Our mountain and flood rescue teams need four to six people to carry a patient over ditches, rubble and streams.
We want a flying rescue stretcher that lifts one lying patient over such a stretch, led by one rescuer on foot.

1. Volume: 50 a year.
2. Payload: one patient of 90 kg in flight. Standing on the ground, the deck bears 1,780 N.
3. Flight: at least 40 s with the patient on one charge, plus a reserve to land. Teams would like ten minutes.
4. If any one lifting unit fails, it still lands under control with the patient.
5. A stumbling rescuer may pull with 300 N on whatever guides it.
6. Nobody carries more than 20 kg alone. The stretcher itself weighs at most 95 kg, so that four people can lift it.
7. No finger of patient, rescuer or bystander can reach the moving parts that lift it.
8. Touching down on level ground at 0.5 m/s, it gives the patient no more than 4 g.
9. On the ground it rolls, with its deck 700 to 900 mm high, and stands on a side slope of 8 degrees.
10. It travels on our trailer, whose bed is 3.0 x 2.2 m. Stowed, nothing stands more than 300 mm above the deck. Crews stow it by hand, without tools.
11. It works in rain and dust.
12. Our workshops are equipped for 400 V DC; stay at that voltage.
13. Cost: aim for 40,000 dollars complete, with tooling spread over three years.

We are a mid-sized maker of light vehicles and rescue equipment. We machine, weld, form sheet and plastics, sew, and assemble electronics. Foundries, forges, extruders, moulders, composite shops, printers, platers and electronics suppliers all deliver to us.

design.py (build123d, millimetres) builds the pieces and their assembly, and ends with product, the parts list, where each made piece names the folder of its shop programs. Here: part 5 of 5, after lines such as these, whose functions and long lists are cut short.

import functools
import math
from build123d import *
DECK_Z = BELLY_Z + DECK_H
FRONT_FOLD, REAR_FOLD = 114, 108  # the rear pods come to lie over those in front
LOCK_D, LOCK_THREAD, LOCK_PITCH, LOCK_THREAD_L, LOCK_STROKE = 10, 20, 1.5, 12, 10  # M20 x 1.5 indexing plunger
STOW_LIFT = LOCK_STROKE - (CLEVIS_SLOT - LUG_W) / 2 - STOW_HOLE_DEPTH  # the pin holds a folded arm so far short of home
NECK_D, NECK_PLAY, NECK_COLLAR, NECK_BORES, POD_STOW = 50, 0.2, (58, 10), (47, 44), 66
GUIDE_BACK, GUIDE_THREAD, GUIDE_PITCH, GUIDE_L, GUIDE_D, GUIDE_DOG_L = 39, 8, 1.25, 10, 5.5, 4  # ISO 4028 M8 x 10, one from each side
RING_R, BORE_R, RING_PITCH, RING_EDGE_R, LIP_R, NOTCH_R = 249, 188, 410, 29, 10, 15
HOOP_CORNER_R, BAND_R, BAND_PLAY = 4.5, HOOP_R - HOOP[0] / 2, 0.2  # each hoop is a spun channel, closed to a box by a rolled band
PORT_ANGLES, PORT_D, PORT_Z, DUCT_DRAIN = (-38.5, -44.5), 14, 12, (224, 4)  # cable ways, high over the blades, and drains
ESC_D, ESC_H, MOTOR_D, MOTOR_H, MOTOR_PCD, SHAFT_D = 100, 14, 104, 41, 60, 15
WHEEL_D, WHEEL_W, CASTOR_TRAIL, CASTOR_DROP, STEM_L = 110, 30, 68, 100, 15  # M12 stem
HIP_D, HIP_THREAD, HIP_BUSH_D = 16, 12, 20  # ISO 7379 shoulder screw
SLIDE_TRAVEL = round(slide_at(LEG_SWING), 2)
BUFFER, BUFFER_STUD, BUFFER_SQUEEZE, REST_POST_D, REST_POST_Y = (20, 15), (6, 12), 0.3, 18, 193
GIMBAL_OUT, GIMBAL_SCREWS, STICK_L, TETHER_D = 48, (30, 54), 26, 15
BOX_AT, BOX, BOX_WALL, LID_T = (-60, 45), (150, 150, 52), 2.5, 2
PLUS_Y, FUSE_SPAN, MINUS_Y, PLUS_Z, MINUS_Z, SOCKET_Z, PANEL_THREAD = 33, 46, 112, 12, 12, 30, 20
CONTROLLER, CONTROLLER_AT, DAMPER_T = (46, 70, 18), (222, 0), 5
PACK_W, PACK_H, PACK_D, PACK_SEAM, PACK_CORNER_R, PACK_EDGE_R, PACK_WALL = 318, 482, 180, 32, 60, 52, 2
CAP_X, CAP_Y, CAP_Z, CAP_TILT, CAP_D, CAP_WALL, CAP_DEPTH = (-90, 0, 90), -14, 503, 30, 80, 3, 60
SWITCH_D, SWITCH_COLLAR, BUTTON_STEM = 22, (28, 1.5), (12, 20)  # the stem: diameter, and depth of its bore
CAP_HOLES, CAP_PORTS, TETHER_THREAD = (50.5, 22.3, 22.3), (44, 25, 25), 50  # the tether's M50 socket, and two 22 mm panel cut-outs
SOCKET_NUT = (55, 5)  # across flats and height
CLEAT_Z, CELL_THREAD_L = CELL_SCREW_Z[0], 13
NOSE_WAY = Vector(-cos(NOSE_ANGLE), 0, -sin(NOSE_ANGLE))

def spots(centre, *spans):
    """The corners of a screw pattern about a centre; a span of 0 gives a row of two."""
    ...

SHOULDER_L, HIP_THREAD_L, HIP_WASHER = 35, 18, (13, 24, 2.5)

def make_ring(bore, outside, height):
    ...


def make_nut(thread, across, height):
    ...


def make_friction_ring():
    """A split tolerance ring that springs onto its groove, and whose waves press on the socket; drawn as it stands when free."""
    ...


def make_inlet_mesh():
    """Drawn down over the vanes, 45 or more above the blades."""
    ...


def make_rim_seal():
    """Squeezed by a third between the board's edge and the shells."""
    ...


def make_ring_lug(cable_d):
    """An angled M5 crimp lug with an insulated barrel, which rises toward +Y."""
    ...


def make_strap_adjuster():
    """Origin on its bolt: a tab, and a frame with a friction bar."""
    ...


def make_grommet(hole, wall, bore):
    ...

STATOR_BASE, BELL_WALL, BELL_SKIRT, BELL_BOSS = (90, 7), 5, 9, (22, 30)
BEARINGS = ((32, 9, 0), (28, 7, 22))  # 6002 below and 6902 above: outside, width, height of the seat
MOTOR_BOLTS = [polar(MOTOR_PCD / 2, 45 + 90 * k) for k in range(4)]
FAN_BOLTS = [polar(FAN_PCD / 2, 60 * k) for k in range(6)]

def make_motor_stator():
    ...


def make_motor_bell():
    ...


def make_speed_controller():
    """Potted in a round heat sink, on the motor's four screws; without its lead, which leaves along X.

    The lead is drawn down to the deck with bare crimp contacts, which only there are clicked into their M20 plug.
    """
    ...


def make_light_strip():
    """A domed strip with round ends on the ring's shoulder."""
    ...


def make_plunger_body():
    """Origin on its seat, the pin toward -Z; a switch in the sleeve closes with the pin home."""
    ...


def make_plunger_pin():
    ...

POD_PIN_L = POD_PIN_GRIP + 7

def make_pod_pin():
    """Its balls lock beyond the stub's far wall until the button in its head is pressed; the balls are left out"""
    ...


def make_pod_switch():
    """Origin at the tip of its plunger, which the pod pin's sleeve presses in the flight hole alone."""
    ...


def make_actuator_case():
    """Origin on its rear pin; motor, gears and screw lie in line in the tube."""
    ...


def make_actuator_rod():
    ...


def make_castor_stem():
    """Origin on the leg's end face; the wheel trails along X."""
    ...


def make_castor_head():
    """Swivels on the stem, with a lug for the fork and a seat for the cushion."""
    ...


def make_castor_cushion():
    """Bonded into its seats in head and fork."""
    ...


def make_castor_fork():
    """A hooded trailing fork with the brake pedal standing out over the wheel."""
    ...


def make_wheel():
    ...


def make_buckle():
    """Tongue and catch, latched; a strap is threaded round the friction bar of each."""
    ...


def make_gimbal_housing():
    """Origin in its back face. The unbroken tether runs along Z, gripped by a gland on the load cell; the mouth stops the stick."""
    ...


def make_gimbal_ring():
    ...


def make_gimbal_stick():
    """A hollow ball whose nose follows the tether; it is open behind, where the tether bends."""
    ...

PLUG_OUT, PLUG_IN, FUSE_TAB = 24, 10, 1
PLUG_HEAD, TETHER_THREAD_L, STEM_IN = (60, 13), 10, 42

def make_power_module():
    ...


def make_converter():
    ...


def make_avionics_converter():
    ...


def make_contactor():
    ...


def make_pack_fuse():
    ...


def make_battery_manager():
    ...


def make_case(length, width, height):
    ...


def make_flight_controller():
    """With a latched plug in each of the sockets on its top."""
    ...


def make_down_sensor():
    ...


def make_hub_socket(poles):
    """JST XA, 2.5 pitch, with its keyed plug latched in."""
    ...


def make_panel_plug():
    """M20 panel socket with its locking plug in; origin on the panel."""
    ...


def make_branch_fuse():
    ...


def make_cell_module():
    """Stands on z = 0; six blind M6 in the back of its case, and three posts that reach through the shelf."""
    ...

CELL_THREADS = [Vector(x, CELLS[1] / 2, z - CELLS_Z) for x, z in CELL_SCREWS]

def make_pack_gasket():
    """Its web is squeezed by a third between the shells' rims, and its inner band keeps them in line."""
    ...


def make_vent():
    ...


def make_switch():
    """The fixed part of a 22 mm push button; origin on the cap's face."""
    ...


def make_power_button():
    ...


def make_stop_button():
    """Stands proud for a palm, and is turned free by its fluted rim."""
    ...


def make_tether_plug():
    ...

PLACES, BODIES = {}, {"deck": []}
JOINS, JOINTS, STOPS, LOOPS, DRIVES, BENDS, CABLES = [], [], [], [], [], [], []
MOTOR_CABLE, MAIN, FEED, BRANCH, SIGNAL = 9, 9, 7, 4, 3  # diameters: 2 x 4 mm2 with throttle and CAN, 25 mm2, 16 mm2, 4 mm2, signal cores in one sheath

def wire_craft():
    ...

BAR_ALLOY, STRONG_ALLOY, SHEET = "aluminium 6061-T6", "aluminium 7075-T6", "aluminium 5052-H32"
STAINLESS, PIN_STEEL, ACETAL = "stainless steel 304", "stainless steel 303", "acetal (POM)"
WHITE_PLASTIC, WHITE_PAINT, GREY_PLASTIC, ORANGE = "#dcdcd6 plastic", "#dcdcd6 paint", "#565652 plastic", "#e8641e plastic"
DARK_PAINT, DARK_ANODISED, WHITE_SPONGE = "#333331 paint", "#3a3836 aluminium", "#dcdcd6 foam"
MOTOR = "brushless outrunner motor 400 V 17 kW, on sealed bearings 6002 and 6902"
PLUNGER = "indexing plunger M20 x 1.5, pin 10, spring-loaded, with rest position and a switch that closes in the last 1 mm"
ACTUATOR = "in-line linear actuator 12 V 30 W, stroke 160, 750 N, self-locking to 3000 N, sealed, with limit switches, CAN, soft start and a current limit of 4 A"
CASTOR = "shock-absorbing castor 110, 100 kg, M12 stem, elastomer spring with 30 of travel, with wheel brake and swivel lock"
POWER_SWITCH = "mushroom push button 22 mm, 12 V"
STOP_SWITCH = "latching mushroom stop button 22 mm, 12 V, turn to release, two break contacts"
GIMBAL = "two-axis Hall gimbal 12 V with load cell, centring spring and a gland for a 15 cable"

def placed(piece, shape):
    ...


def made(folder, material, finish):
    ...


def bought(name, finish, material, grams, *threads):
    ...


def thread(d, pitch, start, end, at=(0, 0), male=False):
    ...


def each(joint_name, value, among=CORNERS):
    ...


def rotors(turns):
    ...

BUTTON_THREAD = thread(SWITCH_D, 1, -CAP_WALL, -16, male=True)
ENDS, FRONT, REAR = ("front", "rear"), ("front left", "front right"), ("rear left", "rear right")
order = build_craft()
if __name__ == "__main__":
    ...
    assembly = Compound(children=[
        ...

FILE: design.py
        *placed("Waist sleeve", make_grommet(PORT_D, RING_PITCH - 2 * BAND_R, 12)),  # Waist sleeve
        *placed("Pack gasket", make_pack_gasket()),  # Pack gasket
        *placed("Rim seal", make_rim_seal()),  # Rim seal
        *placed("Vent", make_vent()),  # Vent
        *placed("Buckle", make_buckle()),  # Buckle
        *placed("Strap adjuster", make_strap_adjuster()),  # Strap adjuster
        *placed("Ring lug", make_ring_lug(BRANCH)),  # Ring lug
        *placed("Feed lug", make_ring_lug(FEED)),  # Feed lug
        *placed("Motor stator", make_motor_stator()),  # Motor stator
        *placed("Motor bell", make_motor_bell()),  # Motor bell
        *placed("Lower motor bearing", make_ring(SHAFT_D + 0.02, *BEARINGS[0][:2])),  # Lower motor bearing
        *placed("Upper motor bearing", make_ring(SHAFT_D + 0.02, *BEARINGS[1][:2])),  # Upper motor bearing
        *placed("Speed controller", make_speed_controller()),  # Speed controller
        *placed("Light strip", make_light_strip()),  # Light strip
        *placed("Inlet mesh", make_inlet_mesh()),  # Inlet mesh
        *placed("Plunger", make_plunger_body()),  # Plunger
        *placed("Plunger pin", make_plunger_pin()),  # Plunger pin
        *placed("Pod pin", make_pod_pin()),  # Pod pin
        *placed("Pod switch", make_pod_switch()),  # Pod switch
        *placed("Friction ring", make_friction_ring()),  # Friction ring
        *placed("Actuator case", make_actuator_case()),  # Actuator case
        *placed("Actuator rod", make_actuator_rod()),  # Actuator rod
        *placed("Castor stem", make_castor_stem()),  # Castor stem
        *placed("Castor head", make_castor_head()),  # Castor head
        *placed("Castor cushion", make_castor_cushion()),  # Castor cushion
        *placed("Castor fork", make_castor_fork()),  # Castor fork
        *placed("Wheel", make_wheel()),  # Wheel
        *placed("Gimbal housing", make_gimbal_housing()),  # Gimbal housing
        *placed("Gimbal ring", make_gimbal_ring()),  # Gimbal ring
        *placed("Gimbal stick", make_gimbal_stick()),  # Gimbal stick
        *placed("Branch fuse", make_branch_fuse()),  # Branch fuse
        *placed("Panel plug", make_panel_plug()),  # Panel plug
        *placed("Panel nut", make_nut(PANEL_THREAD, 24, 4)),  # Panel nut
        *placed("Power module", make_power_module()),  # Power module
        *placed("Converter", make_converter()),  # Converter
        *placed("Avionics converter", make_avionics_converter()),  # Avionics converter
        *placed("Damper", make_case(*CONTROLLER[:2], DAMPER_T)),  # Damper
        *placed("Flight controller", make_flight_controller()),  # Flight controller
        *placed("Range sensor", make_down_sensor()),  # Range sensor
        *placed("Flow camera", make_down_sensor()),  # Flow camera
        *placed("Two-pole socket", make_hub_socket(2)),  # Two-pole socket
        *placed("Three-pole socket", make_hub_socket(3)),  # Three-pole socket
        *placed("Four-pole socket", make_hub_socket(4)),  # Four-pole socket
        *placed("Five-pole socket", make_hub_socket(5)),  # Five-pole socket
        *placed("Six-pole socket", make_hub_socket(6)),  # Six-pole socket
        *placed("Cell module", make_cell_module()),  # Cell module
        *placed("Contactor", make_contactor()),  # Contactor
        *placed("Pack fuse", make_pack_fuse()),  # Pack fuse
        *placed("Battery manager", make_battery_manager()),  # Battery manager
        *placed("Tether plug", make_tether_plug()),  # Tether plug
        *placed("Power switch", make_switch()),  # Power switch
        *placed("Stop switch", make_switch()),  # Stop switch
        *placed("Power button", make_power_button()),  # Power button
        *placed("Stop button", make_stop_button()),  # Stop button
        *placed("Button nut", make_nut(SWITCH_D, 27, 5)),  # Button nut
        *placed("Socket nut", make_nut(TETHER_THREAD, *SOCKET_NUT)),  # Socket nut
    ])

    product = {
        "name": "Flying rescue stretcher with power pack",
        "yearly": 50,
        "pieces": {
            "Frame rail": made("frame_rail", BAR_ALLOY, "aluminium"),
            "End member": made("end_member", BAR_ALLOY, "aluminium"),
            "Cross member": made("cross_member", BAR_ALLOY, "aluminium"),
            "Outrigger": made("outrigger", BAR_ALLOY, "aluminium"),
            "Nose bar": made("nose_bar", BAR_ALLOY, "aluminium"),
            "Edge rail": made("edge_rail", BAR_ALLOY, "aluminium"),
            "End rail": made("end_rail", BAR_ALLOY, "aluminium"),
            "Frame post": made("frame_post", BAR_ALLOY, "aluminium"),
            "Clevis": made("clevis", BAR_ALLOY, "aluminium"),
            "Deck board": made("deck_board", STRONG_ALLOY, "light grey paint"),
            "Hatch": made("hatch", STRONG_ALLOY, "light grey paint"),
            "Hatch gasket": made("hatch_gasket", "foam", "black foam"),
            "Arm collar": made("arm_collar", "rubber EPDM", "light grey rubber"),
            "End cover": made("end_cover", "PC-ABS", "#c4c4be plastic"),
            "Belly shell": made("belly_shell", "ASA", GREY_PLASTIC),
            "Pad": made("pad", "foam", "dark grey foam"),
            "Body strap": made("body_strap", "fabric", "black fabric"),
            "Leg strap": made("leg_strap", "fabric", "black fabric"),
            "Anchor plate": made("anchor_plate", STAINLESS, "stainless steel"),
            "Anchor post": made("anchor_post", BAR_ALLOY, "aluminium"),
            "Arm root": made("arm_root", BAR_ALLOY, WHITE_PAINT),
            "Rear arm root": made("rear_arm_root", BAR_ALLOY, WHITE_PAINT),
            "Arm tube": made("arm_tube", BAR_ALLOY, WHITE_PAINT),
            "Elbow": made("elbow", "aluminium A356", WHITE_PAINT),
            "Hinge pin": made("hinge_pin", "stainless steel 420", "stainless steel"),
            "Hinge bush": made("hinge_bush", "phosphor bronze", "bronze"),
            "Pin sleeve": made("pin_sleeve", PIN_STEEL, "stainless steel"),
            "Right neck": made("right_neck", BAR_ALLOY, "aluminium"),
            "Left neck": made("left_neck", BAR_ALLOY, "aluminium"),
            "Cable guide": made("cable_guide", "PA12", "black plastic"),
            "Right outer hoop": made("right_outer_hoop", BAR_ALLOY, "aluminium"),
            "Left outer hoop": made("left_outer_hoop", BAR_ALLOY, "aluminium"),
            "Inner hoop": made("inner_hoop", BAR_ALLOY, "aluminium"),
            "Right outer band": made("right_outer_band", BAR_ALLOY, "aluminium"),
            "Left outer band": made("left_outer_band", BAR_ALLOY, "aluminium"),
            "Inner band": made("inner_band", BAR_ALLOY, "aluminium"),
            "Right duct shell": made("right_duct_shell", "ASA", WHITE_PLASTIC),
            "Left duct shell": made("left_duct_shell", "ASA", WHITE_PLASTIC),
            "Right lower shell": made("right_lower_shell", "ASA", WHITE_PLASTIC),
            "Left lower shell": made("left_lower_shell", "ASA", WHITE_PLASTIC),
            "Spider": made("spider", "aluminium A356", DARK_PAINT),
            "Outlet guard": made("outlet_guard", STRONG_ALLOY, DARK_ANODISED),
            "Inlet rim": made("inlet_rim", STRONG_ALLOY, WHITE_PAINT),
            "Ccw fan": made("ccw_fan", "PA6-GF30", ORANGE),
            "Cw fan": made("cw_fan", "PA6-GF30", ORANGE),
            "Fan clamp": made("fan_clamp", BAR_ALLOY, DARK_ANODISED),
            "Cradle bar": made("cradle_bar", BAR_ALLOY, DARK_PAINT),
            "Hip block": made("hip_block", BAR_ALLOY, DARK_PAINT),
            "Tail block": made("tail_block", BAR_ALLOY, DARK_PAINT),
            "Rest post": made("rest_post", BAR_ALLOY, DARK_PAINT),
            "Actuator lug": made("actuator_lug", BAR_ALLOY, DARK_PAINT),
            "Actuator pin": made("actuator_pin", PIN_STEEL, "stainless steel"),
            "Guide tube": made("guide_tube", BAR_ALLOY, DARK_PAINT),
            "Guide bush": made("guide_bush", ACETAL, "black plastic"),
            "Stop sleeve": made("stop_sleeve", BAR_ALLOY, "aluminium"),
            "Slide rod": made("slide_rod", STRONG_ALLOY, DARK_ANODISED),
            "Piston": made("piston", ACETAL, "black plastic"),
            "Crossbar": made("crossbar", BAR_ALLOY, DARK_PAINT),
            "Fold stop": made("fold_stop", BAR_ALLOY, DARK_PAINT),
            "Brace lug": made("brace_lug", BAR_ALLOY, DARK_PAINT),
            "Pivot bush": made("pivot_bush", ACETAL, "black plastic"),
            "Hip bush": made("hip_bush", ACETAL, "black plastic"),
            "Leg eye": made("leg_eye", BAR_ALLOY, DARK_PAINT),
            "Leg tube": made("leg_tube", BAR_ALLOY, DARK_PAINT),
            "Leg foot": made("leg_foot", BAR_ALLOY, DARK_PAINT),
            "Tie rod": made("tie_rod", BAR_ALLOY, DARK_PAINT),
            "Brace": made("brace", SHEET, DARK_ANODISED),
            "Brace pin": made("brace_pin", PIN_STEEL, "stainless steel"),
            "Tray": made("tray", SHEET, "aluminium"),
            "Fuse box": made("fuse_box", "PA12", "black plastic"),
            "Fuse lid": made("fuse_lid", "PC V0", "clear"),
            "Lid gasket": made("lid_gasket", "foam", "black foam"),
            "Busbar": made("busbar", "copper", "tin"),
            "Hub board": made("hub_board", "FR4", "green plastic"),
            "Sensor bracket": made("sensor_bracket", SHEET, "aluminium"),
            "Pack front": made("pack_front", "PC-ABS V0", WHITE_PLASTIC),
            "Pack back": made("pack_back", "PC-ABS V0", WHITE_PLASTIC),
            "Left cap": made("left_cap", "PA12", WHITE_PLASTIC),
            "Middle cap": made("middle_cap", "PA12", WHITE_PLASTIC),
            "Right cap": made("right_cap", "PA12", WHITE_PLASTIC),
            "Pillar": made("pillar", "ABS V0", WHITE_PLASTIC),
            "Carrier": made("carrier", SHEET, "aluminium"),
            "Harness bar": made("harness_bar", SHEET, "aluminium"),
            "Tether cleat": made("tether_cleat", "PA12", WHITE_PLASTIC),
            "Shoulder strap": made("shoulder_strap", "fabric", "#a8a8a2 fabric"),
            "Back pad": made("back_pad", "foam", "#a8a8a2 foam"),
            "Frame screw": {"bought": "ISO7380 M5x16"},
            "Guard screw": {"bought": "ISO7380 M5x16", "finish": "blackened steel"},
            "Spider screw": {"bought": "ISO7380 M5x16", "finish": "stainless steel"},
            "Unit screw": {"bought": "ISO7380 M4x8"},
            "Bond screw": {"bought": "ISO7380 M4x6"},
            "Clinch nut": {"bought": "CLINCH M4"},
            "Box screw": {"bought": "TAPPING 3.5x13"},
            "Board screw": {"bought": "ISO7380 M3x6"},
            "Gimbal screw": {"bought": "ISO4762 M4x10"},
            "Terminal screw": {"bought": "ISO7380 M5x8"},
            "Fan screw": {"bought": "ISO7380 M5x16", "finish": "blackened steel"},
            "Strap screw": {"bought": "ISO7380 M5x16"},
            "Deck screw": {"bought": "ISO7380 M6x12"},
            "Hatch screw": {"bought": "ISO7380 M5x12"},
            "Pack screw": {"bought": "ISO7380 M6x16"},
            "Pillar screw": {"bought": "ISO7380 M6x20"},
            "Cleat screw": {"bought": "ISO7380 M6x40"},
            "Motor screw": {"bought": "ISO7380 M6x30", "finish": "blackened steel"},
            "Belly screw": {"bought": "ISO7380 M8x20", "finish": "blackened steel"},
            "Anchor screw": {"bought": "ISO7380 M8x20", "finish": "blackened steel"},
            "Rod screw": {"bought": "ISO7380 M8x16", "finish": "blackened steel"},
            "Cradle screw": {"bought": "ISO4762 M8x20", "finish": "blackened steel"},
            "Strap nut": {"bought": "ISO7040 M5"},
            "Hip washer": {"bought": "ISO7089 M12"},
            "Hatch spacer": {"bought": "ISO7089 M6"},
            "Clip": {"bought": "DIN6799 9", "finish": "blackened steel"},
            "Insert": {"bought": "INSERT M5x6"},
            "Standoff": {"bought": "STANDOFF M3x8"},
            "Arm rest": {"bought": "FOOT 20x10"},
            "Rear arm rest": bought("self-adhesive rubber buffer 20 x 15", "light grey rubber", "rubber EPDM", 5),
            "Leg buffer": bought("rubber buffer 20 x 15 with an M6 stud", "black rubber", "rubber NR", 12, thread(BUFFER_STUD[0], 1, 0, BUFFER_STUD[1], male=True)),
            "Guide screw": bought("ISO 4028 dog point set screw M8 x 10", "stainless steel", "steel", 2.5, thread(GUIDE_THREAD, GUIDE_PITCH, GUIDE_DOG_L, GUIDE_L, male=True)),
            "Hip screw": bought("ISO 7379 shoulder screw 16 x 35, M12", "blackened steel", "steel", 102, thread(HIP_THREAD, 1.75, -SHOULDER_L, -SHOULDER_L - HIP_THREAD_L, male=True)),
            "Strap washer": bought("ISO 7093 washer M5", "zinc steel", "steel", 1.5),
            "Cleat washer": bought("ISO 7093 washer M6", "zinc steel", "steel", 2.8),
            "Belly washer": bought("ISO 7093 washer M8", "blackened steel", "steel", 6),
            "Small rivet nut": bought("rivet nut M5, knurled, reduced head", "zinc steel", "steel", 1.4, thread(5, 0.8, -3, -10)),
            "Spacer nut": bought("rivet nut M5, knurled, flat head 10 x 1.6", "zinc steel", "steel", 2, thread(5, 0.8, -3, -10)),
            "Board nut": bought("closed rivet nut M5, knurled, sealed, flat head 10 x 1.6", "zinc steel", "steel", 3, thread(5, 0.8, -3, -13)),
            "Tube cap": bought("ribbed tube insert 35 x 30", "black plastic", "LDPE", 5),
            "Tube plug": bought("ribbed round tube insert 30", "black plastic", "LDPE", 4),
            "Tie plug": bought("ribbed round tube insert 18", "black plastic", "LDPE", 1.5),
            "Feed grommet": bought("rubber cable sleeve 18 x 30, flanged", "black rubber", "rubber EPDM", 5),
            "Tray grommet": bought("rubber grommet 18", "black rubber", "rubber EPDM", 1),
            "Lead grommet": bought("split rubber grommet 14, for a 4 cable", "black rubber", "rubber EPDM", 1),
            "Box grommet": bought("sealing grommet 10, for a 7 cable", "black rubber", "rubber EPDM", 0.5),
            "Bus grommet": bought("sealing grommet 7, for a 3 cable", "black rubber", "rubber EPDM", 0.3),
            "Root sleeve": bought("rubber hose 44 x 50, 38 long", "black rubber", "rubber EPDM", 19),
            "Cup sleeve": bought("rubber hose 9 x 13, 10 long", "black rubber", "rubber EPDM", 1),
            "Bracket sleeve": bought("rubber hose 15 x 22, 6 long", "black rubber", "rubber EPDM", 1.5),
            "Neck grommet": bought("split rubber grommet 9, for a 3 wall", "black rubber", "rubber EPDM", 0.5),
            "Waist sleeve": bought("rubber cable sleeve 14 x 16, bore 12, flanged", "black rubber", "rubber EPDM", 1),
            "Pack gasket": bought("silicone sponge gasket, T-section, joined to a ring", WHITE_SPONGE, "foam", 30),
            "Rim seal": bought("silicone sponge cord 3 x 3, joined to a ring", "light grey foam", "foam", 15),
            "Vent": bought("membrane pressure vent M20 x 1.5, with its seal", WHITE_PLASTIC, "PA6", 8, thread(PANEL_THREAD, 1.5, -PACK_WALL, -8, male=True)),
            "Buckle": bought("stretcher buckle with two friction bars, for 50 mm webbing", "light grey plastic", "PA6", 60),
            "Strap adjuster": bought("bolt-on strap adjuster for 38 mm webbing", "blackened steel", "steel", 30),
            "Ring lug": bought("angled crimp lug 4 mm2, M5, insulated", "tin", "copper", 2),
            "Feed lug": bought("angled crimp lug 16 mm2, M5, insulated", "tin", "copper", 5),
            "Motor stator": bought(MOTOR, DARK_ANODISED, "steel", 1390, *[thread(6, 1, 0, 13, at) for at in MOTOR_BOLTS]),
            "Motor bell": bought(MOTOR, DARK_ANODISED, "steel", 710, *[thread(5, 0.8, MOTOR_H, BELL_BOSS[1], at) for at in FAN_BOLTS]),
            "Lower motor bearing": bought(MOTOR, "steel", "steel", 30),
            "Upper motor bearing": bought(MOTOR, "steel", "steel", 17),
            "Speed controller": bought("speed controller 400 V 50 A, sensorless, with active braking, isolated throttle input and isolated CAN, potted with its lead", DARK_ANODISED, "aluminium", 400),
            "Light strip": bought("LED light strip 12 V 2 W, orange-red, sealed", "#ff4a1c plastic", "PC", 25),
            "Inlet mesh": bought("welded stainless wire mesh 10 x 10 x 0.5, cut to shape", "stainless steel", STAINLESS, 89),
            "Plunger": bought(PLUNGER, "blackened steel", "steel", 70, thread(LOCK_THREAD, LOCK_PITCH, 0, -LOCK_THREAD_L, male=True)),
            "Plunger pin": bought(PLUNGER, "black plastic", "steel", 38),
            "Pod pin": bought("ball lock pin 10 x 65 with push button", "stainless steel", "stainless steel 420", 52),
            "Pod switch": bought("sealed plunger switch 6, closes when pressed", "black plastic", "PA6", 2),
            "Friction ring": {**bought("PTFE-faced tolerance ring 54 x 10 for a friction hinge, slips at 35 N m", "stainless steel", "stainless spring steel 301", 4), "flexible": True},
            "Actuator case": bought(ACTUATOR, DARK_ANODISED, "aluminium", 900),
            "Actuator rod": bought(ACTUATOR, DARK_ANODISED, "aluminium", 200),
            "Castor stem": bought(CASTOR, "blackened steel", "steel", 65, thread(12, 1.75, 0, STEM_L, male=True)),
            "Castor head": bought(CASTOR, "#2c2c2a plastic", "PA6-GF30", 140),
            "Castor cushion": bought(CASTOR, "black rubber", "TPU", 25),
            "Castor fork": bought(CASTOR, "#2c2c2a plastic", "PA6-GF30", 210),
            "Wheel": bought(CASTOR, "black rubber", "PA6", 200),

            "Gimbal housing": bought(GIMBAL, "light grey paint", "aluminium", 170, *[thread(4, 0.7, 0, 6, at) for at in spots((0, 0), *GIMBAL_SCREWS)]),
            "Gimbal ring": bought(GIMBAL, "blackened steel", "steel", 9),
            "Gimbal stick": bought(GIMBAL, "light grey plastic", "steel", 45),
            "Branch fuse": bought("bolt-down fuse 50 A 500 V DC", "white plastic", "ceramic", 18),
            "Panel plug": bought("keyed panel socket and plug M20, 2 x 50 A 500 V and 4 signal poles, with click-in crimp contacts", "orange plastic", "PA6", 25, thread(PANEL_THREAD, 1.5, -BOX_WALL, -PLUG_IN, male=True)),
            "Panel nut": bought("lock nut M20 x 1.5", "black plastic", "PA6", 1, thread(PANEL_THREAD, 1.5, 0, 4)),
            "Power module": bought("power module 500 V 350 A, potted: terminals for the tether, current sensor, splitter and four fused taps", "dark grey plastic", "PA6", 280),
            "Converter": bought("isolated DC converter 400 V to 12 V 60 W", "aluminium", "aluminium", 250),
            "Avionics converter": bought("isolated DC converter 400 V to 12 V 10 W, with a latched plug", "aluminium", "aluminium", 60),
            "Damper": bought("self-adhesive damping pad 5", "blue foam", "foam", 4),
            "Flight controller": bought("flight controller 12 V 2 W, three inertial sensors, two diode-coupled supply inputs, eight throttle outputs, two CAN ports, latched plugs", "black plastic", "PC", 75),
            "Range sensor": bought("laser range sensor 12 V 0.3 W", "black plastic", "PC", 15),
            "Flow camera": bought("optical flow sensor 12 V 0.3 W", "black plastic", "PC", 15),
            "Two-pole socket": bought("JST XA socket and keyed, latched plug, 2 poles", "white plastic", "PA6", 0.6),
            "Three-pole socket": bought("JST XA socket and keyed, latched plug, 3 poles", "white plastic", "PA6", 0.9),
            "Four-pole socket": bought("JST XA socket and keyed, latched plug, 4 poles", "white plastic", "PA6", 1.2),
            "Five-pole socket": bought("JST XA socket and keyed, latched plug, 5 poles", "white plastic", "PA6", 1.5),
            "Six-pole socket": bought("JST XA socket and keyed, latched plug, 6 poles", "white plastic", "PA6", 1.8),
            "Cell module": bought("high-rate lithium battery module 400 V 1.6 kWh (108 pouch cells of 4 Ah, 60 C, 90 C for 10 s) in an aluminium case, with thermistors and cell monitors", "aluminium", "aluminium", 11900, *[{"male": False, "d": 6, "pitch": 1, "from": list(at), "to": list(at - (0, CELL_THREAD_L, 0))} for at in CELL_THREADS]),
            "Contactor": bought("contactor 500 V 250 A, 350 A for a minute, coil 12 V", "black plastic", "PA6", 260),
            "Pack fuse": bought("fuse 350 A 500 V DC in its holder", "white plastic", "ceramic", 110),
            "Battery manager": bought("battery protection and management unit 400 V, with precharge, insulation monitor, stop timer, 12 V supply and CAN", "dark grey plastic", "PC", 90),
            "Tether plug": bought("screw-locked panel socket and angled plug M50, 2 x 200 A 500 V, screen and 4 signal poles", WHITE_PLASTIC, "PA6", 230, thread(TETHER_THREAD, 1.5, -CAP_WALL, -TETHER_THREAD_L, male=True)),
            "Power switch": bought(POWER_SWITCH, "black plastic", "PC", 30, BUTTON_THREAD),
            "Stop switch": bought(STOP_SWITCH, "black plastic", "PC", 30, BUTTON_THREAD),
            "Power button": bought(POWER_SWITCH, "#bfe0f0 plastic", "PC", 15),
            "Stop button": bought(STOP_SWITCH, "#9fdcf8 plastic", "PC", 20),
            "Button nut": bought("panel nut M22 x 1", "black plastic", "PA6", 2, thread(SWITCH_D, 1, 0, 5)),
            "Socket nut": bought("lock nut M50 x 1.5", "black plastic", "PA6", 4, thread(TETHER_THREAD, 1.5, 0, 5)),
        },
        "bodies": BODIES,
        "joins": JOINS,
        "joints": JOINTS,
        "stops": STOPS,
        "loops": LOOPS,
        "bends": BENDS,
        "drives": DRIVES,
        "tools": [{"on": "Deck board-1", "at": [0, 0, DECK_Z], "payload_kg": 90}],
        "balances": True,
        # 400 V, 197 A in hover (213 A when sagged to 370 V; the cells bear 240), 247 A for a landing on six fans, and 340 A for seconds, to which the flight controller limits the sum:
        #   cell module, pack fuse, both contactors, tether (2 x 25 mm2, concentric, in an aramid braid), power module, two feeds to each fuse box.
        #   Each of the eight ways has a 50 A fuse and a keyed plug for the lead that is potted into its speed controller; three phase leads go on to the motor.
        #   The supply floats. The cables' screens and two green leads bond cell case, frame and pods, and the battery manager watches the insulation.
        #   A charge lasts 73 s: the manager calls a landing with 25 s left, or when the thermistors reach 60 C. A hop warms the cells by about 20 K, which they lose through the shell.
        #   The controllers read speed from the back EMF, and brake the fans through their motors within a second of touchdown; the rotors have no other brake, and no encoder.
        # Avionics 12 V, 0.8 A from each of two converters on fused taps of their own: each feeds one of the flight controller's two inputs by its own lead, and nothing else.
        #   Either alone carries its 0.25 A, with the range and flow sensors on its current-limited ports.
        # Service 12 V, 5 A from each of the two large converters: 2.5 A, and 4 A at most, through a fuse of its own to one leg actuator, and 0.8 A through diodes to the hub's rail.
        #   The hub's logic, the gimbal, and the four lights on one switched output have a resettable fuse each. If the hub falls silent, the craft holds its place and lands.
        # 3.3 V on the hub: its controller reads the gimbal's three signals, four arm lock switches and two pairs of pod switches; the motors arm only with all eight closed.
        # 12 V in the pack, from the battery manager: it reads the power button, which in flight calls a landing, and drives both contactor coils through the tether's interlock and the stop timer.
        #   The stop button opens the contactors at once on the ground; in flight it calls a landing, and the timer opens them 10 s later.
        # Each speed controller has two ways of command, with no plug in common before its own. First, a throttle line of its own, in a loom from the flight controller to its fuse box.
        # Second, motor CAN, with its ground: flight controller, hub, both fuse boxes and the controllers behind them, as a star of 500 kbit/s that is ended with 60 ohms at its centre on the hub.
        #   A lead that chafes at a fold can so stop its own fan alone.
        # Service CAN, 125 kbit/s: flight controller, hub, leg actuators, and the battery manager through the tether; the hub and the manager each end it with 120 ohms.
        "cables": wire_craft(),
        "order": order,
        "show": [
            {"light": True, "seconds": 0.3},
            {"move": {**rotors(2), "tether pitch": 60, "tether yaw": 25}, "seconds": 1, "steady": True},
            {"move": {**rotors(6), "tether pitch": 0, "tether yaw": 0, **each("slide", SLIDE_TRAVEL, ENDS)}, "seconds": 2, "steady": True},
            {"move": {**each("castor", 180, FRONT), **each("wheel", 360), **each("arm lock", LOCK_STROKE), **each("pod pin", POD_PIN_L + 5)}, "seconds": 0.8},
            {"move": each("pod", POD_STOW), "seconds": 0.8},
            {"move": {**each("pod pin", 0), **each("arm", FRONT_FOLD, FRONT), **each("arm", REAR_FOLD / 2, REAR)}, "seconds": 1.1},
            {"move": each("arm", REAR_FOLD, REAR), "seconds": 0.5},
            {"move": each("arm lock", STOW_LIFT), "seconds": 0.2},
        ],
        "carries": [{"on": ["Deck board-1"], "newtons": 1780}],  # 181 kg on its wheels; in flight 90 kg
        "spec": {
            "grams": 85000,  # estimated: 70 kg of craft and 15 kg of pack
            "volts": 400,
            "watts": 79000,
            "loads": [
                {"on": "Motor stator-1", "newtons": 355, "way": [0, 0, 1]},
                {"joint": "front left arm", "newton_metres": 255},
                {"on": "Gimbal housing-1", "newtons": 300, "way": list(NOSE_WAY)},
                {"on": "Tether cleat-2", "newtons": 300, "way": [0, 0, -1]},
            ],
        },
    }
